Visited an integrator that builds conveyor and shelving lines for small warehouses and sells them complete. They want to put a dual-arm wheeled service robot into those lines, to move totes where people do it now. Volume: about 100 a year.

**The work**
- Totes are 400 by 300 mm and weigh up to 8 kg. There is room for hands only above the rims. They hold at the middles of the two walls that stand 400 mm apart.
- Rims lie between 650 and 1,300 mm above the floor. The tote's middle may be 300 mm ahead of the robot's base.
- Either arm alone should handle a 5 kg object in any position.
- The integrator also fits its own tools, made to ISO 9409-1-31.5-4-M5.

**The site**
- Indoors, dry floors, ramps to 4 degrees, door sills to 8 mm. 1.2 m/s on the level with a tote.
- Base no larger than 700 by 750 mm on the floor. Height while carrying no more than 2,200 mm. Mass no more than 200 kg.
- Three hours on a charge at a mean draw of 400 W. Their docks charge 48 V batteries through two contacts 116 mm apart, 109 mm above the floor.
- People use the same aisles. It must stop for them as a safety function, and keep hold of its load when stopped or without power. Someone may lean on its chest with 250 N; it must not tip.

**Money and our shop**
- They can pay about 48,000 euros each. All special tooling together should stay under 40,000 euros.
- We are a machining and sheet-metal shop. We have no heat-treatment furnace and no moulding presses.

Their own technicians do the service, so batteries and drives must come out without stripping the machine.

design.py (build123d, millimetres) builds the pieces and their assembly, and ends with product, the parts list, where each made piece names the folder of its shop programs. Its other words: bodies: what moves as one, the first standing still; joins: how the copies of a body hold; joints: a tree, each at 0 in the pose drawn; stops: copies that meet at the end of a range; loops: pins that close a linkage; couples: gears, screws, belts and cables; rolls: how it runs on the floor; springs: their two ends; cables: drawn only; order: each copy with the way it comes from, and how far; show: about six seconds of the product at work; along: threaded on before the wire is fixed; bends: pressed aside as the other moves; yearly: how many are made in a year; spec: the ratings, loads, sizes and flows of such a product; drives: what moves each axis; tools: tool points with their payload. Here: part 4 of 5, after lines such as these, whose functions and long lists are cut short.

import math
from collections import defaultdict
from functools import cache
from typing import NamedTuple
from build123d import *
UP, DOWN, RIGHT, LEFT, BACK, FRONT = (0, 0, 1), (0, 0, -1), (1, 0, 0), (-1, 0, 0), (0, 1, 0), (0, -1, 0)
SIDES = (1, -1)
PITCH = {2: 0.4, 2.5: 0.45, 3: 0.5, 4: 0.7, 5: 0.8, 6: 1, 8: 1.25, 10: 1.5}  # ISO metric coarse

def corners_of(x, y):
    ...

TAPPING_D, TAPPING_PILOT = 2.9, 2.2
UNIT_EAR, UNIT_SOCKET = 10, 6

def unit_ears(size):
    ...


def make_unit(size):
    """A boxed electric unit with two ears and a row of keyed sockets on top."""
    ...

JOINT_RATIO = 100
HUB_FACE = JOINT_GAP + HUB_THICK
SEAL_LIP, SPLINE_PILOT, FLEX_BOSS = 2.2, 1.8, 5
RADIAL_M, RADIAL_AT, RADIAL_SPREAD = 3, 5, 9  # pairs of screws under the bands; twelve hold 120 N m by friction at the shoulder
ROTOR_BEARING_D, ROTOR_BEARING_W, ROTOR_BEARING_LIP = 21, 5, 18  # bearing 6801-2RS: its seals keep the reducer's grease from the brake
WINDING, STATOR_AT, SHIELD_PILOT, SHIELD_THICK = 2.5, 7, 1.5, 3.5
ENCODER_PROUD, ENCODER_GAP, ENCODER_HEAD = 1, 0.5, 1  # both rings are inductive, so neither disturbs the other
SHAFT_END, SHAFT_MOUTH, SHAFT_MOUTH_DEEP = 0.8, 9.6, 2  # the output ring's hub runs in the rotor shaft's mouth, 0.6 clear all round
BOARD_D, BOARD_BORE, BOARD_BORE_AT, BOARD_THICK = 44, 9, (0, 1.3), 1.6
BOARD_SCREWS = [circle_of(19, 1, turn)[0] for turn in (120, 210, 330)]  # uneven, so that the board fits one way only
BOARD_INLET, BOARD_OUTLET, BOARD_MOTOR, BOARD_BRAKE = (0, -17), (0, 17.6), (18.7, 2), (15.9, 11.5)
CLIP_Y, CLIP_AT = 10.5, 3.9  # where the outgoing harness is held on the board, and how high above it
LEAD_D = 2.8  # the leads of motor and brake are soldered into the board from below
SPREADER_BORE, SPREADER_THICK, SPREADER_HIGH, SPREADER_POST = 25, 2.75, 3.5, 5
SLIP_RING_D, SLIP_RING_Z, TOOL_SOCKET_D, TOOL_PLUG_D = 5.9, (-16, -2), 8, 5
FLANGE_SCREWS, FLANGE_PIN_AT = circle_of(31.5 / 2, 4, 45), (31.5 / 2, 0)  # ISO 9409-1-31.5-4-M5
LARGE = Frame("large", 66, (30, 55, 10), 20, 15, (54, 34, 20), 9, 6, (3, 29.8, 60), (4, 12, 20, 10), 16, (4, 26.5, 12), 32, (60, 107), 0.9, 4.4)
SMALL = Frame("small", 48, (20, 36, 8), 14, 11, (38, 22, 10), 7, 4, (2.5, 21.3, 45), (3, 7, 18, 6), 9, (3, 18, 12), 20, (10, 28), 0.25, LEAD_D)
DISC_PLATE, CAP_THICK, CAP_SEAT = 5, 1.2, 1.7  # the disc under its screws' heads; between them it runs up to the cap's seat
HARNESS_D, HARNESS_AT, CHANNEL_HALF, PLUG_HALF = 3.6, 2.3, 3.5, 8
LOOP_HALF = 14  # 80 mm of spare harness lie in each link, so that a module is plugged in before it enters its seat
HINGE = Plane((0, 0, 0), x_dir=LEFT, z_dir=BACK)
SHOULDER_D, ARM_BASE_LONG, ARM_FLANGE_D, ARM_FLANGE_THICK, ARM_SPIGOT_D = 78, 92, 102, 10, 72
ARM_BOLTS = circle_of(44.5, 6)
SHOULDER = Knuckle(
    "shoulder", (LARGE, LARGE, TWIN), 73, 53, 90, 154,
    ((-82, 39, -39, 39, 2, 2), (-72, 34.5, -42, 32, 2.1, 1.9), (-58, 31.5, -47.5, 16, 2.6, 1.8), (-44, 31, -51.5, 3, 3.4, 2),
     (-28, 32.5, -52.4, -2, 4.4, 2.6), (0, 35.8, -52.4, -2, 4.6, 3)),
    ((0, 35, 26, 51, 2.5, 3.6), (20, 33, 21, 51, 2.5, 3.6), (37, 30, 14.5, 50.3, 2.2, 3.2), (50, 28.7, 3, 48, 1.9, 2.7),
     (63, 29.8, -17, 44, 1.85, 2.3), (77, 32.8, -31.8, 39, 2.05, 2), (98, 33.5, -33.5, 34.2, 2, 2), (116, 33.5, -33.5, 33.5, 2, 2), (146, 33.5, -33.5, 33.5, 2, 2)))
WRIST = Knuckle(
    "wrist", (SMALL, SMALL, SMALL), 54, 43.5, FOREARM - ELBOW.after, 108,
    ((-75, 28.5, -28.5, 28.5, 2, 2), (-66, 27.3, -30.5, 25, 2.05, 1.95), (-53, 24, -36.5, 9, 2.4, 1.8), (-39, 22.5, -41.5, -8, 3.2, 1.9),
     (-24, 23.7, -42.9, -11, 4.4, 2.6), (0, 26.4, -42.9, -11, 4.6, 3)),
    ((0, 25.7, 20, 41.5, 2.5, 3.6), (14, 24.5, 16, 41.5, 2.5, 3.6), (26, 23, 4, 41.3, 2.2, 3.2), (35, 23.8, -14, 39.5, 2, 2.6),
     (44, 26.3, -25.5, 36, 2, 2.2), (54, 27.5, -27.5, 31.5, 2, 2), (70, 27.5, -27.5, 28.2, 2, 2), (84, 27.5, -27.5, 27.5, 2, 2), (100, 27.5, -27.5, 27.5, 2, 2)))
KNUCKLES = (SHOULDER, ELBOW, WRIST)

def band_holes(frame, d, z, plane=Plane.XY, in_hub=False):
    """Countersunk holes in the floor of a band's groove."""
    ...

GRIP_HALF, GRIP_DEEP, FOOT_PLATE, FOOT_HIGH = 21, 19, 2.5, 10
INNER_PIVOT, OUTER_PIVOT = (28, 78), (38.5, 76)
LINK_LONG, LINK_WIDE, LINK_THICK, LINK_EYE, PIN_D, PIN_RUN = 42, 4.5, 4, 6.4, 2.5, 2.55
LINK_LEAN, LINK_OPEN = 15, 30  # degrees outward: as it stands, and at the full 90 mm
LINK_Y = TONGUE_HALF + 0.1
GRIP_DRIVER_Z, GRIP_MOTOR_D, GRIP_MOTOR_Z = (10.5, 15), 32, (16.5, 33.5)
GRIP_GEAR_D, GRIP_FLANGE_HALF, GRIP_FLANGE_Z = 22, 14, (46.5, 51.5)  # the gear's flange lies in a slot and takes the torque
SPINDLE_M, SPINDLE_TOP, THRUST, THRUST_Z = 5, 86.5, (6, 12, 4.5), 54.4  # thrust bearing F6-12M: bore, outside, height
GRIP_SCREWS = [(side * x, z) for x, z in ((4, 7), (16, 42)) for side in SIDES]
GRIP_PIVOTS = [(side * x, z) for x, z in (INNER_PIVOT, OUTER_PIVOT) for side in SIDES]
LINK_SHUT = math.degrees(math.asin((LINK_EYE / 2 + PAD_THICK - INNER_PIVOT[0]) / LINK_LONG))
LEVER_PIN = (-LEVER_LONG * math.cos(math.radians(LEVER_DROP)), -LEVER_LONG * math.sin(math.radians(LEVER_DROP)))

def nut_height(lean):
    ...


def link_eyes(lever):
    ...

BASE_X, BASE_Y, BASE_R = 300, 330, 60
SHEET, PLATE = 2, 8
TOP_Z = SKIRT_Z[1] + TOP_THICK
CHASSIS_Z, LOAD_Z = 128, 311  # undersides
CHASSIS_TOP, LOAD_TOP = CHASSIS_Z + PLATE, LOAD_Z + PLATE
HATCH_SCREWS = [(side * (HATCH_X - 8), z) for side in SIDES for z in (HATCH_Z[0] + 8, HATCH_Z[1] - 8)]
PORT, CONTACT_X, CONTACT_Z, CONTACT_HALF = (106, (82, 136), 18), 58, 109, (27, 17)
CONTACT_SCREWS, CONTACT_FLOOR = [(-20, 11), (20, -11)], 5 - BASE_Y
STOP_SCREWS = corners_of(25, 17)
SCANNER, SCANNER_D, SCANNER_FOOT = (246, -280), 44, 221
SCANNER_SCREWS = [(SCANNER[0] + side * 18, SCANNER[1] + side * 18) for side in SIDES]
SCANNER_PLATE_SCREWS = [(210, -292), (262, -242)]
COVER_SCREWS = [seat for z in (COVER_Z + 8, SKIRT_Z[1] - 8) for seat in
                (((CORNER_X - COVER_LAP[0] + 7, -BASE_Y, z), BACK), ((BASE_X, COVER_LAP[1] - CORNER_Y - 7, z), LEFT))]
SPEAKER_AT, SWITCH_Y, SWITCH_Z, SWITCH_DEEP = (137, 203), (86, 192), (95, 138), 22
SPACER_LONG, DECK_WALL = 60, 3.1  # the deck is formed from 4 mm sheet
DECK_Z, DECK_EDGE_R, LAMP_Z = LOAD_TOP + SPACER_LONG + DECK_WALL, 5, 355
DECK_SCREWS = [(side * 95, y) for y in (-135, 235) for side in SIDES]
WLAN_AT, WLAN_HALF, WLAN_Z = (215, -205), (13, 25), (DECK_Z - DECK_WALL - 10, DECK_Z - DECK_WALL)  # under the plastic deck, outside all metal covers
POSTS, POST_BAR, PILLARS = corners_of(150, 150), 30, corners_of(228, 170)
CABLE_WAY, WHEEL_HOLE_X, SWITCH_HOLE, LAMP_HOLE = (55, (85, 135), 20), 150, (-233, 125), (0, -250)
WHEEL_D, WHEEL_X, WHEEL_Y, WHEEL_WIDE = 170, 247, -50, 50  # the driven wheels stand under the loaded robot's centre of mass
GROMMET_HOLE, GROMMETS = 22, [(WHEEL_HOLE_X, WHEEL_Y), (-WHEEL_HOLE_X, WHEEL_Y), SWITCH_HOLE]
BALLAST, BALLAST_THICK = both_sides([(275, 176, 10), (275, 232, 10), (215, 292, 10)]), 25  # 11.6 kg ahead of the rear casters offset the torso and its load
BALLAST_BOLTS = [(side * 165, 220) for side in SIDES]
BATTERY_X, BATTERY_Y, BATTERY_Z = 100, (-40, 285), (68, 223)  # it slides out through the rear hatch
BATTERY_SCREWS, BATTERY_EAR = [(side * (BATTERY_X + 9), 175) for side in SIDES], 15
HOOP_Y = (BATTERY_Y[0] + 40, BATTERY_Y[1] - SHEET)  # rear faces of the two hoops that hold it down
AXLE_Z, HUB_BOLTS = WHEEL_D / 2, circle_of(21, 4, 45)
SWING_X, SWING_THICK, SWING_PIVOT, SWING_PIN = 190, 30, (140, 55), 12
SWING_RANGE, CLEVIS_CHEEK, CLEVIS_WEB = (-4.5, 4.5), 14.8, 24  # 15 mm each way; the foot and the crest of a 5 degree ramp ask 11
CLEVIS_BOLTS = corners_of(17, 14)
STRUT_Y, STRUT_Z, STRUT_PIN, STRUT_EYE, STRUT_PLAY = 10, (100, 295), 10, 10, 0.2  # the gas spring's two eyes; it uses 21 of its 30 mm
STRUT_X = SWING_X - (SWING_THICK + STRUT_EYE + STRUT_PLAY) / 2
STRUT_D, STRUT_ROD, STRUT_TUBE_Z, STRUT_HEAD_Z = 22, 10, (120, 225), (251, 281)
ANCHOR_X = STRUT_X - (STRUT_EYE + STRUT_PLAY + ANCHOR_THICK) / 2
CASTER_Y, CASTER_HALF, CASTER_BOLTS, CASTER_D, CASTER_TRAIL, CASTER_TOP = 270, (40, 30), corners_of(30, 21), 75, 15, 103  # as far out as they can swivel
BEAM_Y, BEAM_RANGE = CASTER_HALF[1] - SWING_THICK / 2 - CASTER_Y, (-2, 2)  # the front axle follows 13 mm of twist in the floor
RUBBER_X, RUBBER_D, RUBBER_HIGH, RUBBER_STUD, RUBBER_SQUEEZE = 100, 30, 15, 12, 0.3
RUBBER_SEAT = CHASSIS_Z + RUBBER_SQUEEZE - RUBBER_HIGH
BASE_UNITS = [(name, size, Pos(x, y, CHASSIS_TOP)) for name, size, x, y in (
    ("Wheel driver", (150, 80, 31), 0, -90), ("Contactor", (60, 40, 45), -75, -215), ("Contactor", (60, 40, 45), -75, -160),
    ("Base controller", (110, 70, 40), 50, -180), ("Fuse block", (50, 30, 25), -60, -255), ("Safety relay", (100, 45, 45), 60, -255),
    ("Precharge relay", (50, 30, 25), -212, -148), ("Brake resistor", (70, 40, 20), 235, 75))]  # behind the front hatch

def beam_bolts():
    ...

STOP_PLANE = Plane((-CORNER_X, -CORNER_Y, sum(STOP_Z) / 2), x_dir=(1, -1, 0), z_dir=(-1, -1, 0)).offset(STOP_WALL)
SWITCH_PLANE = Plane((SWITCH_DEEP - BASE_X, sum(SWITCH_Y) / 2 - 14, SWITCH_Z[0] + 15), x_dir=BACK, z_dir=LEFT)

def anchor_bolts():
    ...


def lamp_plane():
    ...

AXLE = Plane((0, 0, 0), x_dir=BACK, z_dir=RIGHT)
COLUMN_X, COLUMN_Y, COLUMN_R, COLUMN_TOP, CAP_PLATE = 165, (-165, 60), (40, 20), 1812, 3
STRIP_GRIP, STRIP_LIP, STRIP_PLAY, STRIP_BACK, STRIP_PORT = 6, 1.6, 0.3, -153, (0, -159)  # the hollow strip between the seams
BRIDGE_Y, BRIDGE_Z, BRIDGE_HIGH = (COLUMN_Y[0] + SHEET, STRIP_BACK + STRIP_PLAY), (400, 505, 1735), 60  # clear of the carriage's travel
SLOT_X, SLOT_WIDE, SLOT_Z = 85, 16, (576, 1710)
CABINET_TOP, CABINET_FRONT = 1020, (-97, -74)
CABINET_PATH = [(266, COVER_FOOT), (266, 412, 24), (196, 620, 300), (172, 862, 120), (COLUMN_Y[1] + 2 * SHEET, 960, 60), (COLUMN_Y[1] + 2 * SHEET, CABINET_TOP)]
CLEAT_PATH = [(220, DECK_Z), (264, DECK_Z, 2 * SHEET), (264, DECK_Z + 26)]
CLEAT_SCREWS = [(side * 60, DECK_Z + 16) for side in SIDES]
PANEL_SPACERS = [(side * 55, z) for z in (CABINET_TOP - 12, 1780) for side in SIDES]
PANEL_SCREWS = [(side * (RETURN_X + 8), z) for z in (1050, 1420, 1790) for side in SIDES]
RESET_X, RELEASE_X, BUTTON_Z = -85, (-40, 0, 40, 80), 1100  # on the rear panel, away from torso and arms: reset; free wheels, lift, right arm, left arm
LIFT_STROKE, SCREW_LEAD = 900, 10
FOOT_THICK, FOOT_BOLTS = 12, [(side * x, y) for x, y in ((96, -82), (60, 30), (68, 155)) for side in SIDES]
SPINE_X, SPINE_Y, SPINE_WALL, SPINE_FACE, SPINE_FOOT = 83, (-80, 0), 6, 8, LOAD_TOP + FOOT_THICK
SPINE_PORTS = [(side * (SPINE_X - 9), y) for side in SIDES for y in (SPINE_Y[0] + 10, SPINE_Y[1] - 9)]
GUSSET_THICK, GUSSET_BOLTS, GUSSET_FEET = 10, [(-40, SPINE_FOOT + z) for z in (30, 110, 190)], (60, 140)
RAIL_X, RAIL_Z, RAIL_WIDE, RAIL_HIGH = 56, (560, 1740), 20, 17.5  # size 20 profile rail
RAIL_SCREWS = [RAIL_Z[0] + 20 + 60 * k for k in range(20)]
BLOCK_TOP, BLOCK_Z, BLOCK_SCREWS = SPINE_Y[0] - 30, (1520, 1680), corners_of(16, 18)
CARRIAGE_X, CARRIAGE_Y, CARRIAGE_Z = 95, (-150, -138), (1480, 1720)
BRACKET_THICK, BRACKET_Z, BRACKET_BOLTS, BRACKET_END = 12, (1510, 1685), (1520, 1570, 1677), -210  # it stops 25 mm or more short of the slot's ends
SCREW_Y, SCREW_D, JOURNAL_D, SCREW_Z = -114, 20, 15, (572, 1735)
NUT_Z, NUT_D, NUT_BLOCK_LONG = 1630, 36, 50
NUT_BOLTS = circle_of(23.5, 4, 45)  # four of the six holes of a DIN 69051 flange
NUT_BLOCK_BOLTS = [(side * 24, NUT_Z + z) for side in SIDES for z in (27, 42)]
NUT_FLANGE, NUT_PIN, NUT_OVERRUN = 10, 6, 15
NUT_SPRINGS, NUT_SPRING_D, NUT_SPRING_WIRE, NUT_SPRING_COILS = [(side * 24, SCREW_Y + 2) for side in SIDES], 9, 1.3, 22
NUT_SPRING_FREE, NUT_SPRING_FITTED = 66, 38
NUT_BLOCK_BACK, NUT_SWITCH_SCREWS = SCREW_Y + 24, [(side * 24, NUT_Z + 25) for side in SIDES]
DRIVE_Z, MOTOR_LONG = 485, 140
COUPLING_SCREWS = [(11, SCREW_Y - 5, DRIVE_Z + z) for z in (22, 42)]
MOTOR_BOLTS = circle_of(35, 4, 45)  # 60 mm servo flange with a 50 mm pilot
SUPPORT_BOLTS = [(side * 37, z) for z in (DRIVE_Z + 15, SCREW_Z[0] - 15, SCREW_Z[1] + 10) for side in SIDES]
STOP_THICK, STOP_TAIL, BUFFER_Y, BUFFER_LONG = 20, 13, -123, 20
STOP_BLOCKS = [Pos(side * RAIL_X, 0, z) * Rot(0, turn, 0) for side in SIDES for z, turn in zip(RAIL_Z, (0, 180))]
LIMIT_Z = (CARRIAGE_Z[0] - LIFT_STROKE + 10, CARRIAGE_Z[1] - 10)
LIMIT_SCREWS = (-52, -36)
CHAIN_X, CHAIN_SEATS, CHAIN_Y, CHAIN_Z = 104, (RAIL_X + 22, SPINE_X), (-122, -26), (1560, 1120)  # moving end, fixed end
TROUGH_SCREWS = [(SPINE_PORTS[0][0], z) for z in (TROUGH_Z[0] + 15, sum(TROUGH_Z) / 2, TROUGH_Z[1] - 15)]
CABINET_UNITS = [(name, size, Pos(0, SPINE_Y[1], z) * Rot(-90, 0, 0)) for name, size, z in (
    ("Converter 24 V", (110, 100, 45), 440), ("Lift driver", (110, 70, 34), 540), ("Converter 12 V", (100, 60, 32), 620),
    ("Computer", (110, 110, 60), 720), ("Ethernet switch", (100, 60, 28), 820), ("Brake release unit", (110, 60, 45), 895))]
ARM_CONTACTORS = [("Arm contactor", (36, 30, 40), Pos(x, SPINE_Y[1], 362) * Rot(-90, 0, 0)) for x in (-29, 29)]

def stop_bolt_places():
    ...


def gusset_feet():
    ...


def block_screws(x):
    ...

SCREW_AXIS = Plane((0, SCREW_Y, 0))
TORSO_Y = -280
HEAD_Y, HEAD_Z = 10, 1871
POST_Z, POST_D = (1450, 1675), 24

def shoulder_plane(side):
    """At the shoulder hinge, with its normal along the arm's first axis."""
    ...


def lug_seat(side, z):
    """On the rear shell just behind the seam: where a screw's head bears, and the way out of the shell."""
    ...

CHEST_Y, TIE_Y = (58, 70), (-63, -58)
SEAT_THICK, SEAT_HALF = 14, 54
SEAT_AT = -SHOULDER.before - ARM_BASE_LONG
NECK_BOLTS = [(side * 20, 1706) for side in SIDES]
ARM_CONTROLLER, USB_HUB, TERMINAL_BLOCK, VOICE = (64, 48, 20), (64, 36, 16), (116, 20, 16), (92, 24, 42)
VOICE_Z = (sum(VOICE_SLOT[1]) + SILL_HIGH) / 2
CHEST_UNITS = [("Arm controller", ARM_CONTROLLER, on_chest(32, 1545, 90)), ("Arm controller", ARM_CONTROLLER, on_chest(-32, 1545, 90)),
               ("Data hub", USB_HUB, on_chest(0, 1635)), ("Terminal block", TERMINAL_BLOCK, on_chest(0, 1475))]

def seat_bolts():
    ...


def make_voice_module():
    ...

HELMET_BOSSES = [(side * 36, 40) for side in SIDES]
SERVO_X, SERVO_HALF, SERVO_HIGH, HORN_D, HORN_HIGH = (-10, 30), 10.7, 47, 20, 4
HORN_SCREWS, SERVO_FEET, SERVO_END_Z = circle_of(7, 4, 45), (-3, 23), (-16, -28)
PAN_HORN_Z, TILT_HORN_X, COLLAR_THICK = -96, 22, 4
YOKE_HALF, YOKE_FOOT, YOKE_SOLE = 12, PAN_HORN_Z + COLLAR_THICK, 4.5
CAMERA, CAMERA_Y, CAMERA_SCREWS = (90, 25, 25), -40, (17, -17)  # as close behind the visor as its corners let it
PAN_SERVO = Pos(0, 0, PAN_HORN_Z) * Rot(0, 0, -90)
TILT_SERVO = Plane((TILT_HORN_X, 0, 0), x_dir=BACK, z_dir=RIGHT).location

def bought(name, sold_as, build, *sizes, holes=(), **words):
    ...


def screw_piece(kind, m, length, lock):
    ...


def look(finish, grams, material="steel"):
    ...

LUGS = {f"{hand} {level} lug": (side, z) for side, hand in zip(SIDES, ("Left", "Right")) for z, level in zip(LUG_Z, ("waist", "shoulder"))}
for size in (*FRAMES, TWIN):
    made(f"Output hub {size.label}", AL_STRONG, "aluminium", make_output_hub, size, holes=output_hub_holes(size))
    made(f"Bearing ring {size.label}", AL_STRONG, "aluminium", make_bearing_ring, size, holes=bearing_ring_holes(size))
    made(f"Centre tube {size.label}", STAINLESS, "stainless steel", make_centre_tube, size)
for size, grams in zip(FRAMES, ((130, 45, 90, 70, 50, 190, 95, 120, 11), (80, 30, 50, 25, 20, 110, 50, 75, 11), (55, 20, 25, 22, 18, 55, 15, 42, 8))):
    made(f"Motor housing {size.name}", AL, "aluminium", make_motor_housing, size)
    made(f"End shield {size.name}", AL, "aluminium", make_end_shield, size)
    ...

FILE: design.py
bought("Voice module", "USB voice module with microphones and speaker, 5 V 3 W", make_voice_module, **look("black plastic", 90, "ABS"))
UNITS = {"Fuse block": ("fuse block 58 V, with 30 A and 5 A fuses", 70),
         "Contactor": ("DC contactor 48 V 60 A with mirror contact, 12 V coil with diode", 250),
         "Arm contactor": ("DC power relay 24 V 35 A with mirror contact, 12 V coil with suppressor, on its base", 90),
         "Precharge relay": ("precharge relay 48 V with a 22 ohm 25 W resistor, 12 V coil, guided contacts", 70),
         "Wheel driver": ("two-axis servo driver 48 V, 2 x 15 A, 30 A peak, CAN, with safe torque off, chopper and four 24 V outputs for brakes and locks", 450),
         "Brake resistor": ("aluminium-housed brake resistor 5 ohm 100 W", 110),
         "Base controller": ("navigation controller with inertial unit, 12 V 10 W", 400),
         "Safety relay": ("configurable two-channel safety relay 12 V, eight inputs, with instant outputs and two delayed pairs, feedback loop and manual reset", 250),
         "Converter 24 V": ("DC/DC converter 48 V to 24 V, 25 A, with output diode", 750),
         "Converter 12 V": ("DC/DC converter 48 V to 12 V, 10 A", 300),
         "Lift driver": ("servo driver 48 V 10 A, 30 A peak, CAN, with safe torque off and brake output", 350),
         "Computer": ("embedded AI computer 12 V 40 W with fan", 900),
         "Ethernet switch": ("Ethernet switch, five ports, 12 V 3 W", 220),
         "Brake release unit": ("backup supply 24 V 4 A with NiMH cells, 12 V charger and four fused, switched outputs with diodes", 550),
         "Arm controller": ("arm motion controller 24 V 4 W, Ethernet to CAN, 15 A through, with two-channel stop input, brake chopper and dynamic brake relay", 110),
         "Data hub": ("Ethernet and USB hub 24 V 3 W, with a 12 V 3 A servo bus", 60),
         "Terminal block": ("distribution terminal block 24 V, with two 10 A fuses, one of 3 A and twenty signal terminals", 70)}
for unit_name, unit_size, _ in (*BASE_UNITS, *CABINET_UNITS, *ARM_CONTACTORS, *CHEST_UNITS):
    bought(unit_name, UNITS[unit_name][0], make_unit, unit_size, **look("dark grey paint", UNITS[unit_name][1], "aluminium"))


# ---------------------------------------------------------------- order of assembly, bodies and joints

PLACES, BODIES = defaultdict(list), defaultdict(list, base=[])
JOINS, JOINTS, COUPLES, DRIVES, STOPS, LOOPS, BENDS, SPRINGS, TOOLS, WHEELS, CABLES = ([] for _ in range(11))
HERE, HALF_TURNS = Location(), (Location(), Rot(0, 0, 180))
TORSO = Pos(0, TORSO_Y, 0)
HEAD = TORSO * Pos(0, HEAD_Y, HEAD_Z)
ARM_NAMES = {1: "left", -1: "right"}
ARM_POSE = {1: (-12, -81, -3, 132, 4, 4, -10), -1: (5, -126, 1, 0, -6, -2, -16)}  # degrees from the straight arm
ARM_RAISED = {"right shoulder hinge": 90}  # the hanging arm swings out before it folds, and before the torso goes right down
ARM_AXES = (("shoulder roll", "shoulder", 178, 180), ("shoulder hinge", "upper arm", 130, 180), ("upper arm roll", "elbow", 178, 225),
            ("elbow hinge", "forearm", 135, 225), ("forearm roll", "wrist", 178, 225), ("wrist hinge", "hand", 128, 225),
            ("tool roll", "gripper", 360, 225))  # joint, the body that it moves, range, degrees a second


class Bench:
    """Puts copies on one body, in one frame of coordinates, and keeps the steps in their order."""

    def __init__(self, body, frame=HERE, order=None):
        self.body, self.frame, self.order = body, frame, [] if order is None else order

    def on(self, body=None, frame=None):
        return Bench(body or self.body, self.frame if frame is None else frame, self.order)

    def aside(self, body=None, frame=None):
        return Bench(body or self.body, self.frame if frame is None else frame)

    def point(self, *at):
        return [round(v, 10) for v in (self.frame * Pos(*at)).position]

    def way(self, along):
        return [round(v, 13) for v in (self.frame * Pos(*along)).position - self.frame.position]

    def lay(self, name, place=HERE):
        PLACES[name].append(self.frame * place)
        BODIES[self.body].append(f"{name}-{len(PLACES[name])}")
        return BODIES[self.body][-1]

    def step(self, copies, side, travel):
        self.order.append({"put": list(copies), "from": self.way(side), "travel": travel})
        return copies

    def put(self, name, place=HERE, side=UP, travel=100, **joins):
        copy = self.step([self.lay(name, place)], side, travel)[0]
        for kind, others in joins.items():
            JOINS.extend([copy, other, kind] for other in ([others] if isinstance(others, str) else others))
        return copy

    def put_all(self, name, places, side=UP, travel=100):
        return self.step([self.lay(name, place) for place in places], side, travel)

    def screws(self, kind, m, length, heads, side, lock=False):
        """Screws whose heads bear at these points and face this side."""
        return self.put_all(screw_piece(kind, m, length, lock), [Plane(tuple(at), z_dir=tuple(side)).location for at in heads], side, length + 3)

    def clinch_nuts(self, sheet, mouths):
        """Pressed in from the front, flush with the sheet's rear face at these points."""
        JOINS.extend([nut, sheet, "press"] for nut in self.put_all("Clinch nut", [Plane(at, z_dir=BACK).location for at in mouths], FRONT, 8))

    def fit(self, group, name, side, travel, then=None):
        moves = [Vector(self.way(side)) * travel, *([Vector(self.way(then))] if then else [])]
        way = {"path": [list(move) for move in moves]} if then else {"from": self.way(side), "travel": travel}
        self.order += [{"group": name, "steps": group.order}, {"put": ["@" + name], **way}]

    def joint(self, name, moves, at, axis, span=None, kind="hinge", **words):
        JOINTS.append({"name": name, "type": kind, "on": self.body, "moves": moves, "at": self.point(*at), "axis": self.way(axis),
                       **({"range": [round(v, 2) for v in span]} if span else {}), **words})

    def units(self, units, screw=("Cap", 4, 8)):
        for name, size, place in units:
            seat = self.on(frame=self.frame * place)
            seat.put(name, travel=70)
            seat.screws(*screw, [(x, y, 2) for x, y in unit_ears(size)], UP)

    def via(self, *points):
        return [(self.body, Vector(self.point(*at))) for at in points]


def cable(d, *runs):
    """A cable along straight runs between (body, point) corners, which are rounded to over three diameters. It hangs free from one run to the next."""
    through = []
    for corners in runs:
        ways = [(b[1] - a[1]).normalized() for a, b in zip(corners, corners[1:])]
        marks = [(*corners[0], ways[0])]
        for (body, corner), before, after in zip(corners[1:], ways, ways[1:]):
            reach = 3.2 * d * math.tan(math.radians(before.get_angle(after)) / 2)
            marks += [(body, corner - before * reach, before), (body, corner + after * reach, after)]
        marks.append((*corners[-1], ways[-1]))
        through += [a for a, b in zip(marks, marks[1:]) if (b[1] - a[1]).dot(a[2]) > 0.2] + marks[-1:]
    CABLES.append({"d": d, "finish": "black rubber", "through": [[body, [round(v, 3) for v in at], [round(v, 4) for v in way]] for body, at, way in through]})


def fit_caster(seat, name, screw_long):
    fork, wheel = f"{name} caster fork", f"{name} caster wheel"
    *_, tyre = seat.step([seat.lay("Caster plate"), seat.on(fork).lay("Caster fork"), seat.on(wheel).lay("Caster wheel")], DOWN, 130)
    seat.screws("Button", 8, screw_long, [(u, v, CASTER_TOP - 4) for u, v in CASTER_BOLTS], DOWN, lock=True)
    seat.joint(f"{name} caster swivel", fork, (0, 0, CASTER_TOP - 10), UP)
    seat.on(fork).joint(f"{name} caster axle", wheel, (0, CASTER_TRAIL, CASTER_D / 2), RIGHT)
    WHEELS.append([f"{name} caster axle", tyre])


def fit_clevis(unit, arm):
    """Pins an arm into its clevis; the pin lies along x, over the origin."""
    pivot = Pos(0, 0, SWING_PIVOT[1]) * AXLE.location
    unit.put("Pivot bush", pivot, RIGHT, 40, press=arm)
    clevis = unit.on("base").put("Clevis", travel=130)
    unit.on("base").put("Pivot pin", pivot * Pos(0, 0, -30), RIGHT, 70, press=clevis)


def fit_front_axle(base):
    axle = base.aside("front axle")
    beam = axle.put("Front axle")
    fit_clevis(axle.on(frame=Pos(0, BEAM_Y) * Rot(0, 0, 90)), beam)
    rubbers = axle.put_all("Rubber spring", [Pos(side * RUBBER_X, BEAM_Y, RUBBER_SEAT) for side in SIDES], travel=20)
    BENDS.extend([rubber, "Chassis plate-1"] for rubber in rubbers)
    for side, hand in ARM_NAMES.items():
        fit_caster(axle.on(frame=Pos(side * SWING_X, -CASTER_Y)), f"front {hand}", 20)
    base.fit(axle, "front axle", DOWN, 140)
    base.screws("Countersunk", 6, 20, beam_bolts(), UP)
    base.joint("front axle", axle.body, (0, BEAM_Y, SWING_PIVOT[1]), BACK, BEAM_RANGE, holds_by="load")  # the floor sets it
    STOPS.extend({"joint": "front axle", "at": at, "between": [beam, "Chassis plate-1"]} for at in BEAM_RANGE)


def fit_running_gear(base):
    fit_front_axle(base)
    for side, hand in ARM_NAMES.items():
        seat = base.on(frame=Pos(side * SWING_X, 0))
        tail = seat.on(frame=seat.frame * Pos(0, CASTER_Y))
        tail.put("Caster pad", side=DOWN)
        fit_caster(tail, f"rear {hand}", 40)
        unit = seat.aside(f"{hand} swing arm")
        seat.joint(f"{hand} suspension", unit.body, (0, *SWING_PIVOT), RIGHT, SWING_RANGE, holds_by="load")  # the floor sets it
        arm = unit.put("Swing arm")
        fit_clevis(unit.on(frame=seat.frame * Pos(0, SWING_PIVOT[0])), arm)
        hub = unit.on(frame=seat.frame * Pos(0, WHEEL_Y, AXLE_Z) * HALF_TURNS[side < 0])
        motor = hub.step([hub.lay("Hub motor stator"), hub.on(f"{hand} drive wheel").lay("Drive wheel")], RIGHT, 30)
        hub.screws("Cap", 6, 40, [(-SWING_THICK / 2, y, z) for y, z in HUB_BOLTS], LEFT)
        strut, (low, high), cheek = base.on(frame=Pos(side * STRUT_X, STRUT_Y) * HALF_TURNS[side < 0]), STRUT_Z, (STRUT_EYE + STRUT_PLAY) / 2
        tube, rod = (unit.on(f"{hand} gas spring {part}", strut.frame) for part in ("tube", "rod"))
        tube.step([tube.lay("Gas spring tube"), rod.lay("Gas spring rod")], LEFT, 30)
        tube.on(unit.body).put("Eye screw", Plane((cheek, 0, low), z_dir=LEFT).location, LEFT, 30)
        base.fit(unit, f"{hand} wheel unit", DOWN, 200)
        seat.screws("Cap", 6, 20, [(x, SWING_PIVOT[0] + y, CHASSIS_TOP) for x, y in CLEVIS_BOLTS], UP)
        strut.put("Spring anchor", Pos(ANCHOR_X - STRUT_X, 0), travel=40)  # the gas spring is locked at its fitted length, so it goes in without force
        strut.put("Eye screw", Plane((-cheek, 0, high), z_dir=RIGHT).location, RIGHT, 30)
        strut.joint(rod.body, rod.body, (0, 0, high), RIGHT)
        rod.joint(tube.body, tube.body, (0, 0, STRUT_TUBE_Z[1] - 20), UP, kind="slide")
        LOOPS.append({"between": [tube.body, unit.body], "at": strut.point(0, 0, low), "axis": strut.way(RIGHT)})
        unit.joint(f"{hand} wheel", f"{hand} drive wheel", (side * (WHEEL_X - SWING_X), WHEEL_Y, AXLE_Z), RIGHT)
        STOPS.extend({"joint": f"{hand} suspension", "at": at, "between": [arm, "Chassis plate-1"]} for at in SWING_RANGE)
        DRIVES.append({"joint": f"{hand} wheel", "by": motor, "rated": 20, "peak": 50, "speed": round(math.degrees(1500 / AXLE_Z)), "brake": True})
        WHEELS.append([f"{hand} wheel", motor[1]])


def build_base(base):
    plate = base.put("Chassis plate")  # the tub is stitch welded, MIG
    base.put("Battery tray", side=DOWN, weld=plate)
    for y in HOOP_Y:
        base.put("Battery hoop", Pos(0, y), weld=plate)
    front = base.put("Front skirt", side=FRONT, travel=350, weld=plate)
    skirts = (front, base.put("Rear skirt", side=BACK, travel=350, weld=[plate, front]))
    for turn, skirt in zip(HALF_TURNS, skirts):
        base.put("Hatch frame", turn, travel=230, weld=skirt)
    for turn, skirt in zip(HALF_TURNS, skirts[::-1]):
        base.put("Edge strip", turn, DOWN, 20, glue=skirt)
    JOINS.extend([grommet, plate, "press"] for grommet in base.put_all("Cable grommet", [Pos(x, y) for x, y in GROMMETS], travel=20))  # barbed
    pod = base.aside()
    pod.put("Switch pod")
    pod.on(frame=SWITCH_PLANE.location).put("Main switch", travel=45)
    pod.on(frame=SWITCH_PLANE.location).put("Panel nut", Pos(0, 0, -3), DOWN, 25)
    base.fit(pod, "switch pod", UP, 190)
    JOINS.append(["Switch pod-1", skirts[1], "glue"])
    base.put("Loudspeaker", Pos(SHEET - BASE_X, *SPEAKER_AT) * AXLE.location, RIGHT, 40, glue=skirts[1])
    for turn, skirt, end in zip(HALF_TURNS, skirts, ("front", "rear")):
        corner = base.on(frame=turn)
        for lens, strip, inward in (("Corner lens", "Corner light strip", (1, 1, 0)), ("Slit lens", "Slit light strip", (-1, 1, 0))):
            light = corner.aside()
            light.put(strip, side=inward, travel=40, glue=light.put(lens))
            corner.fit(light, f"{end} {lens.lower()}", inward, 5, then=(0, 0, 150))
            JOINS.append([f"{lens}-{len(PLACES[lens])}", skirt, "glue"])
        stop = corner.aside()
        JOINS.append([stop.put("Stop pod"), skirt, "glue"])
        face = stop.on(frame=turn * STOP_PLANE.location)
        face.put("Stop plate", travel=50)
        face.screws("Tapping", TAPPING_D, 9.5, [(x, y, SHEET) for x, y in STOP_SCREWS], UP)
        face.put("Emergency stop button", Pos(0, 0, SHEET), travel=80)
        face.put("Panel nut", side=DOWN, travel=40)
        corner.fit(stop, f"{end} stop pod", UP, 100)
        scanner = corner.aside()
        scanner.put("Scanner plate")
        scanner.put("Lidar scanner")
        scanner.screws("Button", 3, 6, [(x, y, SCANNER_FOOT - SHEET) for x, y in SCANNER_SCREWS], DOWN)
        JOINS.append([scanner.put("Scanner mount", travel=120), skirt, "glue"])
        scanner.screws("Tapping", TAPPING_D, 9.5, [(x, y, SCANNER_FOOT - SHEET) for x, y in SCANNER_PLATE_SCREWS], DOWN)
        corner.fit(scanner, f"{end} scanner", UP, 80)
        corner.put("Scanner cover", side=(1, -1, 0), travel=60)
        for at, way in COVER_SCREWS:
            corner.screws("Tapping", TAPPING_D, 9.5, [at], -Vector(way))
    base.put_all("Frame post", [Pos(x, y) for x, y in POSTS], travel=140)
    base.screws("Cap", 8, 20, [(x, y, CHASSIS_Z) for x, y in POSTS], DOWN)
    fit_running_gear(base)
    base.units(BASE_UNITS)
    base.put("Battery", side=BACK, travel=400)
    base.screws("Button", 5, 12, [(x, BATTERY_Y[1], z) for x, z in BATTERY_SCREWS], BACK)
    base.put("Battery hatch", HALF_TURNS[1], BACK, 20)
    base.screws("Button", 4, 6, [(x, BASE_Y, z) for x, z in HATCH_SCREWS], BACK)
    hatch = base.aside()
    bezel = hatch.put("Charging bezel", side=BACK, travel=20, glue=hatch.put("Hatch"))
    hatch.put("Docking sensor", side=BACK, travel=25, glue=bezel)
    hatch.put_all("Charging plate", [Pos(side * CONTACT_X, CONTACT_FLOOR, CONTACT_Z) for side in SIDES], FRONT, 20)
    hatch.screws("Tapping", TAPPING_D, 9.5, [(side * CONTACT_X + x, CONTACT_FLOOR - SHEET, CONTACT_Z + z) for side in SIDES for x, z in CONTACT_SCREWS], FRONT)
    base.fit(hatch, "hatch", FRONT, 40)
    base.screws("Button", 4, 6, [(x, -BASE_Y, z) for x, z in HATCH_SCREWS], FRONT)
    base.put_all("Long spacer", [Pos(x, y, CHASSIS_TOP) for x, y in PILLARS], travel=140)
    base.put("Base top")
    base.screws("Button", 5, 20, [(x, y, TOP_Z) for x, y in PILLARS], UP)
    upper = base.aside()
    load = upper.put("Load plate")
    for turn in HALF_TURNS:
        upper.put("Plinth", turn, DOWN, 60, weld=load)
    base.fit(upper, "load plate", UP, 80)
    base.screws("Cap", 8, 20, [(x, y, LOAD_TOP) for x, y in POSTS], UP)
    base.screws("Cap", 6, 20, [(x, y, LOAD_TOP) for x, y in anchor_bolts()], UP)
    base.put("Cable grommet", Pos(*LAMP_HOLE, LOAD_Z - CHASSIS_Z), travel=20, press=load)
    base.put_all("Short spacer", [Pos(x, y, LOAD_TOP) for x, y in DECK_SCREWS])
    base.put("Counterweight", Pos(0, 0, LOAD_TOP))
    base.screws("Cap", 8, 35, [(x, y, LOAD_TOP + BALLAST_THICK) for x, y in BALLAST_BOLTS], UP)
    deck = base.aside()
    deck.put("WLAN module", Pos(*WLAN_AT), DOWN, 80, glue=deck.put("Deck"))
    deck.on(frame=lamp_plane().location).put("Status lamp", travel=40)
    deck.on(frame=lamp_plane().location).put("Panel nut", Pos(0, 0, -DECK_WALL), DOWN, 25)
    base.fit(deck, "deck", UP, 90)
    cleat = base.aside()
    cleat.clinch_nuts(cleat.put("Cabinet cleat"), [(x, CLEAT_PATH[1][0], z) for x, z in CLEAT_SCREWS])
    base.fit(cleat, "cabinet cleat", UP, 40)
    base.put_all("Cover cleat", [Pos(x, 0) for x, _ in DECK_SCREWS[:2]])
    base.screws("Button", 5, 12, [(x, y, DECK_Z + SHEET) for x, y in DECK_SCREWS], UP)

def build_lift(base):
    column, face = base.aside(), SPINE_Y[0]
    carriage = column.on("torso")
    foot = column.put("Column foot")
    column.put("Spine")
    column.screws("Countersunk", 8, 30, [(x, y, LOAD_TOP) for x, y in SPINE_PORTS], DOWN)
    for side in SIDES:
        column.put("Gusset", Pos(side * (SPINE_X + GUSSET_THICK / 2), 0), (side, 0, 0), 40)
        column.screws("Cap", 6, 16, [(side * (SPINE_X + GUSSET_THICK), y, z) for y, z in GUSSET_BOLTS], (side, 0, 0))
    column.screws("Countersunk", 5, 25, [(x, y, LOAD_TOP) for x, y in gusset_feet()], DOWN)
    column.put_all("Profile rail", [Pos(side * RAIL_X, 0) for side in SIDES], FRONT, 40)
    column.screws("Cap", 5, 16, [(side * RAIL_X, face - 9, z) for side in SIDES for z in RAIL_SCREWS], FRONT)
    for z in BLOCK_Z:
        carriage.put_all("Rail block", [Pos(side * RAIL_X, 0, z) for side in SIDES], UP, 340)
    drive = column.aside()
    turning, rising = drive.on("lift screw"), drive.on("torso")
    screw, nut = drive.step([turning.lay("Ball screw"), drive.on("lift nut").lay("Ball nut")], UP, 10)
    for x, y in NUT_SPRINGS:
        SPRINGS.append({"copy": rising.put("Nut spring", Pos(x, y, NUT_Z), travel=40), "from": ["lift nut", [x, y, NUT_Z]], "to": ["torso", [x, y, NUT_Z + NUT_SPRING_FITTED]]})
    nut_block = rising.put("Nut block", travel=140)
    guides = rising.put_all("Nut guide screw", [Plane((x, SCREW_Y + y, NUT_Z), z_dir=DOWN).location for x, y in NUT_BOLTS], DOWN, 40)
    rising.put("Nut switch", side=BACK, travel=20)
    rising.screws("Cap", 3, 8, [(x, NUT_BLOCK_BACK + 2, z) for x, z in NUT_SWITCH_SCREWS], BACK)
    for support, race, side in (("Drive bracket", "Fixed bearing race", DOWN), ("Top support", "Floating bearing race", UP)):
        JOINS.append([drive.step([drive.lay(support), turning.lay(race)], side, 70)[1], screw, "press"])  # the fixed race also has a locknut
    coupling = turning.put("Coupling", side=DOWN, travel=70, clamp=screw)
    motor = drive.step([drive.lay("Lift motor"), turning.lay("Lift motor shaft", SCREW_AXIS.location)], DOWN, 50)
    JOINS.append([coupling, motor[1], "clamp"])
    turning.screws("Cap", 3, 12, COUPLING_SCREWS, FRONT)
    drive.screws("Cap", 5, 16, [(x, SCREW_Y + y, DRIVE_Z - 8) for x, y in MOTOR_BOLTS], DOWN)
    column.fit(drive, "lift drive", FRONT, 80)
    carriage.put_all("Carriage bar", [Pos(side * RAIL_X, 0) for side in SIDES], FRONT, 60)
    slide = carriage.aside()
    slide.put("Glider", side=FRONT, travel=20, glue=slide.put("Carriage plate"))
    brackets = slide.put_all("Slot bracket", [Pos(side * SLOT_X, 0) for side in SIDES], FRONT, 20)
    slide.screws("Cap", 6, 22, [(side * SLOT_X, CARRIAGE_Y[1], z) for side in SIDES for z in BRACKET_BOLTS], BACK)
    column.fit(slide, "carriage", FRONT, 40)
    carriage.screws("Cap", 5, 45, [(x, CARRIAGE_Y[0], z) for side in SIDES for x, z in block_screws(side * RAIL_X)], FRONT)
    carriage.screws("Countersunk", 6, 25, [(x, CARRIAGE_Y[0], z) for x, z in NUT_BLOCK_BOLTS], FRONT)
    column.screws("Cap", 5, 16, [(x, face - 9, z) for x, z in SUPPORT_BOLTS], FRONT)  # last, so that the carriage aligns the screw
    for number, place in enumerate(STOP_BLOCKS, 1):
        stop = column.aside(frame=place)
        stop.put("Stop block")
        stop.put("Buffer", travel=20)
        column.fit(stop, f"end stop {number}", FRONT, 90)
    column.screws("Cap", 5, 20, [(p.X, face - STOP_TAIL, p.Z) for p in stop_bolt_places()], FRONT)
    column.put_all("Limit switch", [Pos(0, 0, z) for z in LIMIT_Z], LEFT, 30)
    column.screws("Cap", 4, 8, [(-SPINE_X - 2, y, z) for y in LIMIT_SCREWS for z in LIMIT_Z], LEFT)
    for bench, name, x, y, z in zip((carriage, column), ("Moving chain end", "Fixed chain end"), CHAIN_SEATS, CHAIN_Y, CHAIN_Z):
        bench.put(name, Pos(x, y, z), RIGHT, 30)
        bench.screws("Button", 4, 8, [(x + 2, y, z + up) for up in (20, 32)], RIGHT, lock=True)
    column.put("Chain trough", side=BACK, travel=150)
    column.screws("Button", 4, 8, [(x, SPINE_Y[1] + SHEET, z) for x, z in TROUGH_SCREWS], BACK, lock=True)
    column.units(ARM_CONTACTORS)
    base.fit(column, "column", UP, 100)
    base.screws("Cap", 8, 20, [(x, y, SPINE_FOOT) for x, y in FOOT_BOLTS], UP)
    base.put("Edge trim", travel=30, glue=foot)
    base.units(CABINET_UNITS)
    base.joint("lift", "torso", (0, BLOCK_TOP, sum(BLOCK_Z) / 2), UP, (-LIFT_STROKE, 0), "slide", after=ARM_RAISED)
    base.joint("lift screw", "lift screw", (0, SCREW_Y, SCREW_Z[0]), UP)
    carriage.joint("nut overrun", "lift nut", (0, SCREW_Y, NUT_Z), UP, (-NUT_OVERRUN, 0), "slide", holds_by="load")  # the torso's weight keeps it shut
    STOPS.extend({"joint": "nut overrun", "at": at, "between": [nut, stop]} for at, stop in ((-NUT_OVERRUN, guides[0]), (0, nut_block)))
    COUPLES.append({"follows": "lift screw", "drive": "lift", "ratio": -360 / SCREW_LEAD, "between": [screw, nut], "unit": True})
    STOPS.extend({"joint": "lift", "at": at, "between": ["Carriage bar-1", buffer]} for at, buffer in ((-LIFT_STROKE, "Buffer-1"), (0, "Buffer-2")))
    DRIVES.append({"joint": "lift", "by": motor, "rated": 720, "peak": 2100, "speed": 150, "brake": True})

    covers = base.aside()
    left = covers.put("Left column cover")
    bridges = [covers.put("Cover bridge", Pos(0, 0, z), BACK, 240, weld=left) for z in BRIDGE_Z]  # spot welded
    halves = (left, covers.put("Right column cover", side=FRONT, travel=20, weld=bridges))
    for side, cover, bracket in zip(SIDES, halves, brackets):
        covers.clinch_nuts(cover, [(x, COLUMN_Y[1], z) for x, z in PANEL_SCREWS if x * side > 0])
        brush = covers.put("Slot brush", Pos(side * SLOT_X, 0), BACK, 240, glue=cover)
        BENDS.append([brush, bracket])
    base.fit(covers, "column covers", FRONT, 300)
    base.put_all("Short spacer", [Pos(x, SPINE_Y[1], z) * Rot(-90, 0, 0) for x, z in PANEL_SPACERS], BACK, 70)
    panel = base.aside()
    panel.put("Rear panel")
    for x in (RESET_X, *RELEASE_X):
        seat = panel.on(frame=Plane((x, COLUMN_Y[1] + SHEET, BUTTON_Z), z_dir=BACK).location)
        seat.put("Push button", travel=30)
        seat.put("Panel nut", Pos(0, 0, -SHEET), DOWN, 25)
    base.fit(panel, "rear panel", BACK, 30)
    base.screws("Button", 4, 6, [(x, COLUMN_Y[1] + SHEET, z) for x, z in PANEL_SCREWS], BACK)
    base.put("Front strip", travel=1440)
    base.put("Column cap", travel=20)
    base.screws("Button", 4, 12, [(*STRIP_PORT, COLUMN_TOP + CAP_PLATE)], UP)
    base.screws("Button", 8, 20, [(x, y, COLUMN_TOP + CAP_PLATE) for x, y in SPINE_PORTS], UP)
    cabinet = base.aside()
    back = cabinet.put("Cabinet back")
    for side in SIDES:  # TIG, stitched
        cabinet.put("Cabinet side", Pos(side * (COLUMN_X + 0.3 + SHEET / 2), 0), (side, 0, 0), 20, weld=back)
    base.fit(cabinet, "cabinet", BACK, 400)
    base.screws("Button", 5, 12, [(x, COLUMN_Y[1] + SHEET * (1 + (z < CABINET_TOP)), z) for x, z in PANEL_SPACERS], BACK)
    base.screws("Button", 4, 6, [(x, CABINET_PATH[0][0], z) for x, z in CLEAT_SCREWS], BACK)


def fit_joint_module(link, mouth, frame, link_d, hand, index, angle):
    """Builds one joint on the bench and fits it into its link. Gives the bench of its output, and the harness's way so far."""
    joint, moves, span, speed = ARM_AXES[index]
    joint, moves, size = f"{hand} {joint}", f"{hand} {moves}", frame.name
    fixed = link.aside(frame=link.frame * mouth * HALF_TURNS[index % 2 == 0])
    rotor, output = fixed.on(f"{joint} rotor"), fixed.on(moves, link.frame * mouth * Rot(0, 0, angle))

    def rotor_bearing(z):
        return fixed.step([fixed.lay("Rotor bearing outer", Pos(0, 0, z)), rotor.lay("Rotor bearing inner", Pos(0, 0, z))], DOWN, 70)

    rows = [Pos(0, 0, -row * frame.roller[2]) for row in range(frame.rows)]
    back = rows[-1]
    housing = fixed.put(f"Motor housing {size}", back)
    front = rotor_bearing(frame.gear_end - ROTOR_BEARING_W)
    stator = fixed.put(f"Stator {size}", back, DOWN, glue=housing)
    shaft = rotor.put(f"Rotor shaft {size}", back, DOWN, press=front[1])
    rotor.put("Tube bush", Pos(0, 0, frame.brake_end + SHAFT_END + SHAFT_MOUTH_DEEP), DOWN, 20, glue=shaft)
    magnets = rotor.put(f"Magnet rotor {size}", back, DOWN, glue=shaft)
    rear = rotor_bearing(frame.rear_bearing)
    fixed.put("Wave washer", Pos(0, 0, frame.rear_bearing), DOWN, 20)
    shield = fixed.put(f"End shield {size}", back, DOWN)
    fixed.put("Lead bush" if frame is SMALL else f"Lead bush {size}", Pos(-frame.lead_r, BOARD_MOTOR[1], frame.shield_end), DOWN, 20, press=shield)
    _, disc = fixed.step([fixed.lay(f"Brake {size}", back), rotor.lay(f"Brake disc {size}", back)], DOWN, 30)
    rotor.put("Motor encoder ring", Pos(0, 0, frame.brake_end), DOWN, 20, glue=shaft)
    wave = rotor.put(f"Wave generator {size}", back, travel=30)
    rotor.put("Circlip", Pos(0, 0, frame.groove[0]), travel=10, snap=shaft)
    _, flex = fixed.step([fixed.lay(f"Circular spline {size}", back), output.lay(f"Flexspline {size}", back)], UP, 30)
    output.put(f"Friction shim {size}", back, travel=20)
    cartridge = fixed.aside()  # pressed together in the open, with an anvil under the bearing ring and then under the inner ring
    turning = cartridge.on(moves, output.frame)
    bearing_ring = cartridge.put(f"Bearing ring {frame.label}")
    cartridge.put(f"Outer shim {size}", side=DOWN, travel=30)
    outer, inner = zip(*(cartridge.step([cartridge.lay(f"Output bearing outer {size}", row), turning.lay(f"Output bearing inner {size}", row)], DOWN, 30) for row in rows))
    dowels = cartridge.put_all("Spline dowel", [Pos(x, y, frame.ring_end - 4.5) for x, y in frame.spline_pins], DOWN, 20)
    JOINS.extend([bearing_ring, copy, "press"] for copy in (*outer, *dowels))
    turning.put(f"Inner shim {size}", travel=10)
    cartridge.put(f"Output seal {size}", Pos(0, 0, -SEAL_LIP / 2), travel=10)
    hub = turning.put("Tool flange" if index == 6 else f"Output hub {frame.label}", travel=30, press=inner)
    tube = turning.put(f"Centre tube {frame.label}", side=DOWN, travel=30, glue=hub)
    fixed.fit(cartridge, f"{joint} output", UP, 90)
    fixed.screws("Cap", frame.tie[0], frame.tie[2], [(x, y, frame.tie_head) for x, y in frame.ties], DOWN)
    for first in (0, 1):  # every other one first, so that the shim is pressed evenly
        output.screws("Cap", frame.flex[0], frame.flex[2], [(x, y, frame.floor) for x, y in frame.flex_screws[first::2]], UP)
    output.put("Output encoder ring", Pos(0, 0, frame.brake_end), DOWN, 20, glue=tube)
    output.put("Tube guard", Pos(0, 0, frame.brake_end - ENCODER_PROUD) * Rot(0, 180, 0), DOWN, 20, press=tube)
    if index == 6:
        output.put("Slip ring", travel=30, glue=tube)
        output.put("Tool socket", travel=20, glue=hub)
    else:
        output.put("Tube guard", Pos(0, 0, frame.floor), travel=20, press=tube)
    servo = fixed.aside(frame=fixed.frame * Pos(0, 0, frame.brake_end) * Rot(0, 180, 0))  # board and encoder head are plugged together in the open, and tried
    spreader = servo.put("Heat spreader")
    for piece in ("Encoder head", "Thermal pad"):
        servo.put(piece, travel=20, glue=spreader)
    drive_board = servo.put("Drive board", Pos(0, 0, SPREADER_HIGH), travel=20)
    fixed.fit(servo, f"{joint} servo", DOWN, 20)
    board = frame.board_at - BOARD_THICK
    fixed.screws("Cap", 2, 8, [(-x, y, board) for x, y in BOARD_SCREWS], DOWN)
    fixed.put("Harness clip", Pos(0, CLIP_Y, board) * Rot(-90, 0, 0), DOWN, 20, glue=drive_board)
    jog = ((frame.lead_r, frame.stack_end - WINDING), (frame.lead_r, frame.shield_end - 1.5), (BOARD_MOTOR[0], frame.brake_end), (BOARD_MOTOR[0], frame.board_at))
    cable(frame.lead, fixed.via(*((-r, BOARD_MOTOR[1], z) for r, z in jog)))
    cable(1.6, fixed.via(*((-BOARD_BRAKE[0], BOARD_BRAKE[1], z) for z in (frame.brake_end, frame.board_at))))
    JOINS.append([front[0], housing, "glue"])
    JOINS.extend([copy, shaft, "press"] for copy in (rear[1], disc, wave))
    seat = link.on(frame=fixed.frame)
    seat.fit(fixed, f"{joint} module", UP, 90)
    band_screws(seat, frame, link_d, -RADIAL_AT)
    seat.joint(joint, moves, (0, 0, (frame.roller_end - SEAL_LIP) / 2), UP, (-span - angle, span - angle),
               **({"after": ARM_RAISED} if joint == "right elbow hinge" else {}))
    seat.joint(rotor.body, rotor.body, (0, 0, frame.stack_top), UP)
    COUPLES.append({"follows": rotor.body, "drive": joint, "ratio": -JOINT_RATIO, "between": [wave, flex], "unit": True})
    DRIVES.append({"joint": joint, "by": [stator, magnets], "rated": frame.torque[0], "peak": frame.torque[1], "speed": speed, "brake": True})
    return link.on(moves, output.frame), seat.via((*BOARD_OUTLET, board - CLIP_AT), (0, 0, board - CLIP_AT))


def band_screws(link, frame, d, z):
    for hole in band_holes(frame, d, z, in_hub=z > 0):
        link.screws("Countersunk", RADIAL_M, 10 if d - frame.d > 10 else 8, [hole.at], -Vector(hole.along))
    link.put(f"Joint band {d:g}", Pos(0, 0, z), UP, 20)


def fit_gripper(flange, hand):
    flange.put("Flange dowel", Pos(*FLANGE_PIN_AT, -5), travel=15, press=f"Tool flange-{len(PLACES['Tool flange'])}")
    flange.put("Gripper foot", travel=20)
    flange.screws("Cap", 5, 12, [(x, y, FOOT_HIGH - 5.2) for x, y in FLANGE_SCREWS], UP)
    body, height = flange.aside(), nut_height(LINK_LEAN)
    shell = body.put("Gripper shell")
    for x, z in GRIP_PIVOTS:
        body.put("Link pivot pin", Pos(x, 12, z) * Rot(90, 0, 0), BACK, 30, press=shell)
    arms = []
    for turn, letter in zip(HALF_TURNS, "AB"):
        half, names = body.on(frame=body.frame * turn), [f"{hand} {part} {letter}" for part in ("inner link", "outer link", "finger")]
        inner, outer = (half.on(name, half.frame * Pos(x, 0, z) * Rot(0, LINK_LEAN, 0)) for name, (x, z) in zip(names, (INNER_PIVOT, OUTER_PIVOT)))
        finger = half.on(names[2], inner.frame * Pos(0, 0, LINK_LONG) * Rot(0, -LINK_LEAN, 0))
        near, far = (Pos(0, -LINK_Y - LINK_THICK, 0), Pos(0, LINK_Y, 0))[:: 1 if letter == "A" else -1]
        open_side = BACK if letter == "A" else FRONT
        for link, piece, lever in ((inner, "Inner link", True), (outer, "Outer link", False)):
            plate = link.put(piece, near, open_side, 30)
            pins = [link.put("Link pin", Pos(x, 8, z) * Rot(90, 0, 0), open_side, 30, press=plate) for x, z in link_eyes(lever)]
            arms.append((link, piece, far, open_side, pins))
            link.on(body.body).joint(link.body, link.body, (0, 0, 0), BACK)
        finger.put("Finger pad", side=LEFT, travel=10, glue=finger.put("Finger", side=open_side, travel=30))
        inner.joint(finger.body, finger.body, (0, 0, LINK_LONG), BACK)
        LOOPS.append({"between": [finger.body, outer.body], "at": outer.point(0, 0, LINK_LONG), "axis": outer.way(BACK)})
        LOOPS.append({"between": [f"{hand} gripper nut", inner.body], "type": "slot", "at": inner.point(LEVER_PIN[0], 0, LEVER_PIN[1]),
                      "axis": half.way(BACK), "along": half.way(RIGHT)})
    drive = body.aside()
    turning = drive.on(f"{hand} gripper spindle")
    motor = drive.step([drive.lay("Gripper motor"), turning.lay("Gripper spindle")], UP, 10)
    JOINS.append([drive.step([turning.lay("Thrust bearing race"), drive.lay("Thrust bearing seat")], UP, 40)[0], motor[1], "glue"])  # slid up to the collar, with retaining compound
    nut = drive.on(f"{hand} gripper nut").put("Gripper nut", Pos(0, 0, height), travel=20)
    body.fit(drive, f"{hand} gripper drive", BACK, 40)
    for link, piece, far, open_side, pins in arms:
        link.put(piece, far, open_side, 30, press=pins)
    driver = body.aside()
    board = driver.put("Gripper driver", glue=shell)
    driver.put("Tool plug", side=DOWN, travel=20, glue=board)
    body.fit(driver, f"{hand} gripper driver", BACK, 40)
    cable(LEAD_D, body.via((0, 0, GRIP_DRIVER_Z[1]), (0, 0, GRIP_MOTOR_Z[0])))
    body.put("Gripper lid", HALF_TURNS[1], BACK, 30)
    body.screws("Countersunk", 3, 25, [(x, GRIP_DEEP, z) for x, z in GRIP_SCREWS[2:]], BACK)
    flange.fit(body, f"{hand} gripper", UP, 30)
    for side in SIDES:
        flange.screws("Countersunk", 3, 10, [(x, side * GRIP_DEEP, z) for x, z in GRIP_SCREWS[:2]], (0, side, 0))
    span = (nut_height(LINK_SHUT) - height, nut_height(LINK_OPEN) - height)
    flange.joint(f"{hand} grip", f"{hand} gripper nut", (0, 0, height), UP, span, "slide")
    flange.joint(f"{hand} gripper spindle", f"{hand} gripper spindle", (0, 0, GRIP_FLANGE_Z[1] - 4), UP)
    COUPLES.append({"follows": f"{hand} gripper spindle", "drive": f"{hand} grip", "ratio": -360 / PITCH[SPINDLE_M], "between": [motor[1], nut]})
    STOPS.extend({"joint": f"{hand} grip", "at": round(at, 2), "between": [nut, shell]} for at in span)
    DRIVES.append({"joint": f"{hand} grip", "by": motor, "rated": 430, "peak": 900, "speed": 18})  # 68 and 143 N at each jaw
    TOOLS.append({"on": shell, "at": flange.point(0, 0, INNER_PIVOT[1] + LINK_LONG + 10), "payload_kg": 5})


def carrier_loop(k):
    """The harness's corners from a roll joint's hub to the hinge's board, with a loop that lies along the link's neck."""
    low = 6 - k.half
    start, end = Vector(0, 0, 12 - k.before), Vector(0, low, -k.barrel_d / 2 - 4)
    along = (end - start).normalized()
    plane = Plane((start + end) / 2, x_dir=RIGHT, z_dir=Vector(RIGHT).cross(along))
    turn = [plane.from_local_coords((-x, y, rise)) for (x, y), rise in zip(corners_of(LOOP_HALF, LOOP_HALF - 2), (3.5, 1, -1, -3.5))]
    return [start, *turn, end, (0, low, BOARD_INLET[1])]


def swinger_loop(k):
    """The same from a hinge's hub to the next roll joint's board, with a loop behind that board."""
    face, edge, board = k.mouth + HUB_FACE, k.barrel_d / 2, k.after + k.frames[2].board_at - BOARD_THICK
    return [(0, face + HARNESS_AT, 0), (0, face + HARNESS_AT, edge - 2), (0, face - 5, edge + 10), (LOOP_HALF, 8, board - 9), (LOOP_HALF, -11, board - 7.6),
            (-LOOP_HALF, -11, board - 7.6), (-LOOP_HALF, -BOARD_INLET[1], board - 6), (0, -BOARD_INLET[1], board - 3)]


def build_arm(torso, side):
    hand, pose = ARM_NAMES[side], ARM_POSE[side]
    shoulder = torso.on(frame=TORSO * shoulder_plane(side).location)
    link = arm = shoulder.aside()
    mouth, tube_d = Pos(0, 0, -SHOULDER.before), SHOULDER_D
    arm.put("Arm base", mouth)
    for index, k in zip((0, 2, 4), KNUCKLES):
        hub, harness = fit_joint_module(link, mouth, k.frames[0], tube_d, hand, index, pose[index])
        carrier = hub.on(frame=hub.frame * Pos(0, 0, k.before))
        carrier.put(f"{k.name.capitalize()} link", travel=20)
        band_screws(hub, k.frames[0], k.root_d, RADIAL_AT)
        cable(HARNESS_D, harness + carrier.via(*carrier_loop(k)))
        hub, harness = fit_joint_module(carrier, HINGE.offset(k.mouth).location, k.frame, k.barrel_d, hand, index + 1, pose[index + 1])
        link, face = hub.on(frame=carrier.frame * Rot(0, pose[index + 1], 0)), k.mouth + HUB_FACE
        link.put("Harness grommet", Pos(0, face, k.frame.recess / 2 + 1), BACK, 10, glue=f"Output hub {k.frame.name}-{len(PLACES['Output hub ' + k.frame.name])}")
        swinger = link.put(f"{ARM_AXES[index + 1][1].capitalize()} link", side=BACK, travel=90)
        hub.screws("Cap", k.frame.out[0], k.frame.out[2], [(x, y, HUB_FACE + DISC_PLATE) for x, y in k.frame.out_screws], UP)
        # neutral-cure silicone holds and seals the cap with no force on the joint's bearing, and parts when the cap is pried at its notch
        link.put(f"{k.name.capitalize()} cap", HINGE.offset(k.half - CAP_THICK).location, BACK, 10, glue=swinger)
        cable(HARNESS_D, harness + link.via(*swinger_loop(k)))
        mouth, tube_d = Pos(0, 0, k.after), k.tube_d
    hub, harness = fit_joint_module(link, mouth, SMALL, tube_d, hand, 6, pose[6])
    flange = hub.on(frame=hub.frame * Pos(0, 0, HUB_FACE))
    fit_gripper(flange, hand)
    cable(HARNESS_D, harness + link.via((0, 0, WRIST.after + SLIP_RING_Z[0])))
    cable(LEAD_D, hub.via((0, 0, SLIP_RING_Z[1]), (0, 0, SMALL.floor - 0.9)))
    shoulder.fit(arm, f"{hand} arm", UP, 3.5, then=(0, side * 200, 0))
    shoulder.screws("Cap", 6, 22, [(x, y, SEAT_AT - SEAT_THICK) for x, y in ARM_BOLTS], DOWN)
    board, socket = LARGE.board_at - BOARD_THICK - SHOULDER.before, CHEST_Y[0] - ARM_CONTROLLER[2] - UNIT_SOCKET
    cable(HARNESS_D, torso.via((side * 32, socket, 1565), (side * 32, -side * 17, 1565)) + shoulder.via((0, -BOARD_INLET[1], SEAT_AT - 30), (0, -BOARD_INLET[1], board - 2)))


def build_head(torso):
    head = torso.aside(frame=HEAD)
    pan, tilt = head.on("neck"), head.on("head")
    head.put("Neck bracket")
    pan_servo = head.step([head.lay("Neck servo", PAN_SERVO), pan.lay("Neck servo horn", PAN_SERVO)], UP, 20)
    head.screws("Cap", 3, 12, [(0, -x, PAN_HORN_Z - SERVO_HIGH - 8) for x in SERVO_FEET], DOWN)
    pan.put("Neck collar", travel=20)
    pan.put("Neck yoke", travel=20)
    pan.screws("Cap", 2.5, 12, [(x, y, YOKE_FOOT + YOKE_SOLE) for x, y in HORN_SCREWS], UP)
    tilt_servo = head.step([pan.lay("Neck servo", TILT_SERVO), tilt.lay("Neck servo horn", TILT_SERVO)], FRONT, 20)
    pan.screws("Cap", 3, 12, [(TILT_HORN_X + z, SERVO_X[1] + 8, 0) for z in SERVO_END_Z], BACK)
    eyes = tilt.aside()
    eyes.put("Head cradle")
    eyes.put("Camera hood", side=FRONT, travel=20, glue=eyes.put("Depth camera", side=FRONT, travel=20))
    eyes.screws("Cap", 3, 8, [(x, CAMERA_Y + 4, 0) for x in CAMERA_SCREWS], BACK)
    head.fit(eyes, "camera", RIGHT, 80)
    tilt.screws("Cap", 2.5, 10, [(TILT_HORN_X + 6.5, y, z) for y, z in HORN_SCREWS], RIGHT)
    face = tilt.aside()
    face.put("Visor", side=BACK, glue=face.put("Helmet front"))
    head.fit(face, "face", FRONT, 100)
    tilt.put("Helmet rear", side=BACK)
    tilt.screws("Tapping", TAPPING_D, 19, [(x, 7, z) for x, z in HELMET_BOSSES], BACK)
    torso.fit(head, "head", FRONT, 200)
    torso.screws("Cap", 5, 16, [(x, CHEST_Y[0] - 8, z) for x, z in NECK_BOLTS], FRONT)
    head.joint("head pan", "neck", (0, 0, PAN_HORN_Z - 8), UP, (-80, 80))
    pan.joint("head tilt", "head", (TILT_HORN_X - 8, 0, 0), RIGHT, (-60, 60))
    DRIVES.extend({"joint": joint, "by": servo, "rated": 2, "peak": 3, "speed": 18} for joint, servo in (("head pan", pan_servo), ("head tilt", tilt_servo)))


def build_torso(torso):
    rear = torso.aside()
    shell = rear.put("Rear shell")
    for name in ("Lower shell post", "Upper shell post"):
        rear.put(name, side=FRONT, travel=120, glue=shell)
    rear.put("Waist pad", side=DOWN, travel=20, glue=shell)
    torso.fit(rear, "rear shell", FRONT, 80)
    chest = torso.aside()
    chest.put("Chest plate")
    chest.put_all("Arm seat", [shoulder_plane(side).offset(SEAT_AT).location for side in SIDES], FRONT, 20)
    chest.screws("Countersunk", 6, 25, [(x, CHEST_Y[1], z) for x, z in seat_bolts()], BACK)
    torso.fit(chest, "chest frame", FRONT, 100)
    torso.screws("Cap", 6, 25, [(side * SLOT_X, CHEST_Y[0], z) for side in SIDES for z in BRACKET_BOLTS], FRONT)
    torso.screws("Tapping", TAPPING_D, 19, [(0, CHEST_Y[0], z) for z in POST_Z], FRONT)
    for side in SIDES:
        build_arm(torso, side)
    torso.units(CHEST_UNITS)
    build_head(torso)
    torso.put("Tie plate", side=FRONT, travel=30)
    torso.screws("Cap", 6, 20, [(x, TIE_Y[0], z) for x, z in seat_bolts()], FRONT)
    torso.units([("Voice module", VOICE, Pos(0, TIE_Y[0], VOICE_Z) * Rot(90, 0, 0))], ("Button", 4, 6))
    front = torso.aside()
    shell = front.put("Front shell")
    for name in ("Chest panel", "Voice sill"):
        front.put(name, side=BACK, travel=120, glue=shell)
    for name in LUGS:
        front.put(name, side=BACK, travel=40, glue=shell)
    front.put("Waist pad", HALF_TURNS[1], DOWN, 20, glue=shell)
    torso.fit(front, "front shell", FRONT, 160)
    for side, z in LUGS.values():
        at, out = lug_seat(side, z)
        torso.screws("Tapping", TAPPING_D, 9.5, [at], out)


def socket(name, x, out, copy=0):
    """A place in a unit's row of sockets, and the corner in front of it: at height out in the base, at y = out elsewhere."""
    size, place = [(size, place) for unit, size, place in (*BASE_UNITS, *CABINET_UNITS, *ARM_CONTACTORS, *CHEST_UNITS) if unit == name][copy]
    at = (place * Pos(x - place.position.X, 0, size[2] + UNIT_SOCKET)).position
    return [tuple(at), (at.X, at.Y, out) if at.Z < LOAD_Z else (at.X, out, at.Z)]


def lead(bench, d, start, *corners, end=()):
    """A cable from a socket through corners to another; a corner without z keeps the height of the one before."""
    points = list(start)
    for corner in corners:
        points.append((*corner, points[-1][2])[:3])
    cable(d, bench.via(*points, *end[::-1]))


def stop_line(x):
    """From the safety relay up and back, over the base controller's leads."""
    return [*socket("Safety relay", x, 225), (x, -215, 272)]
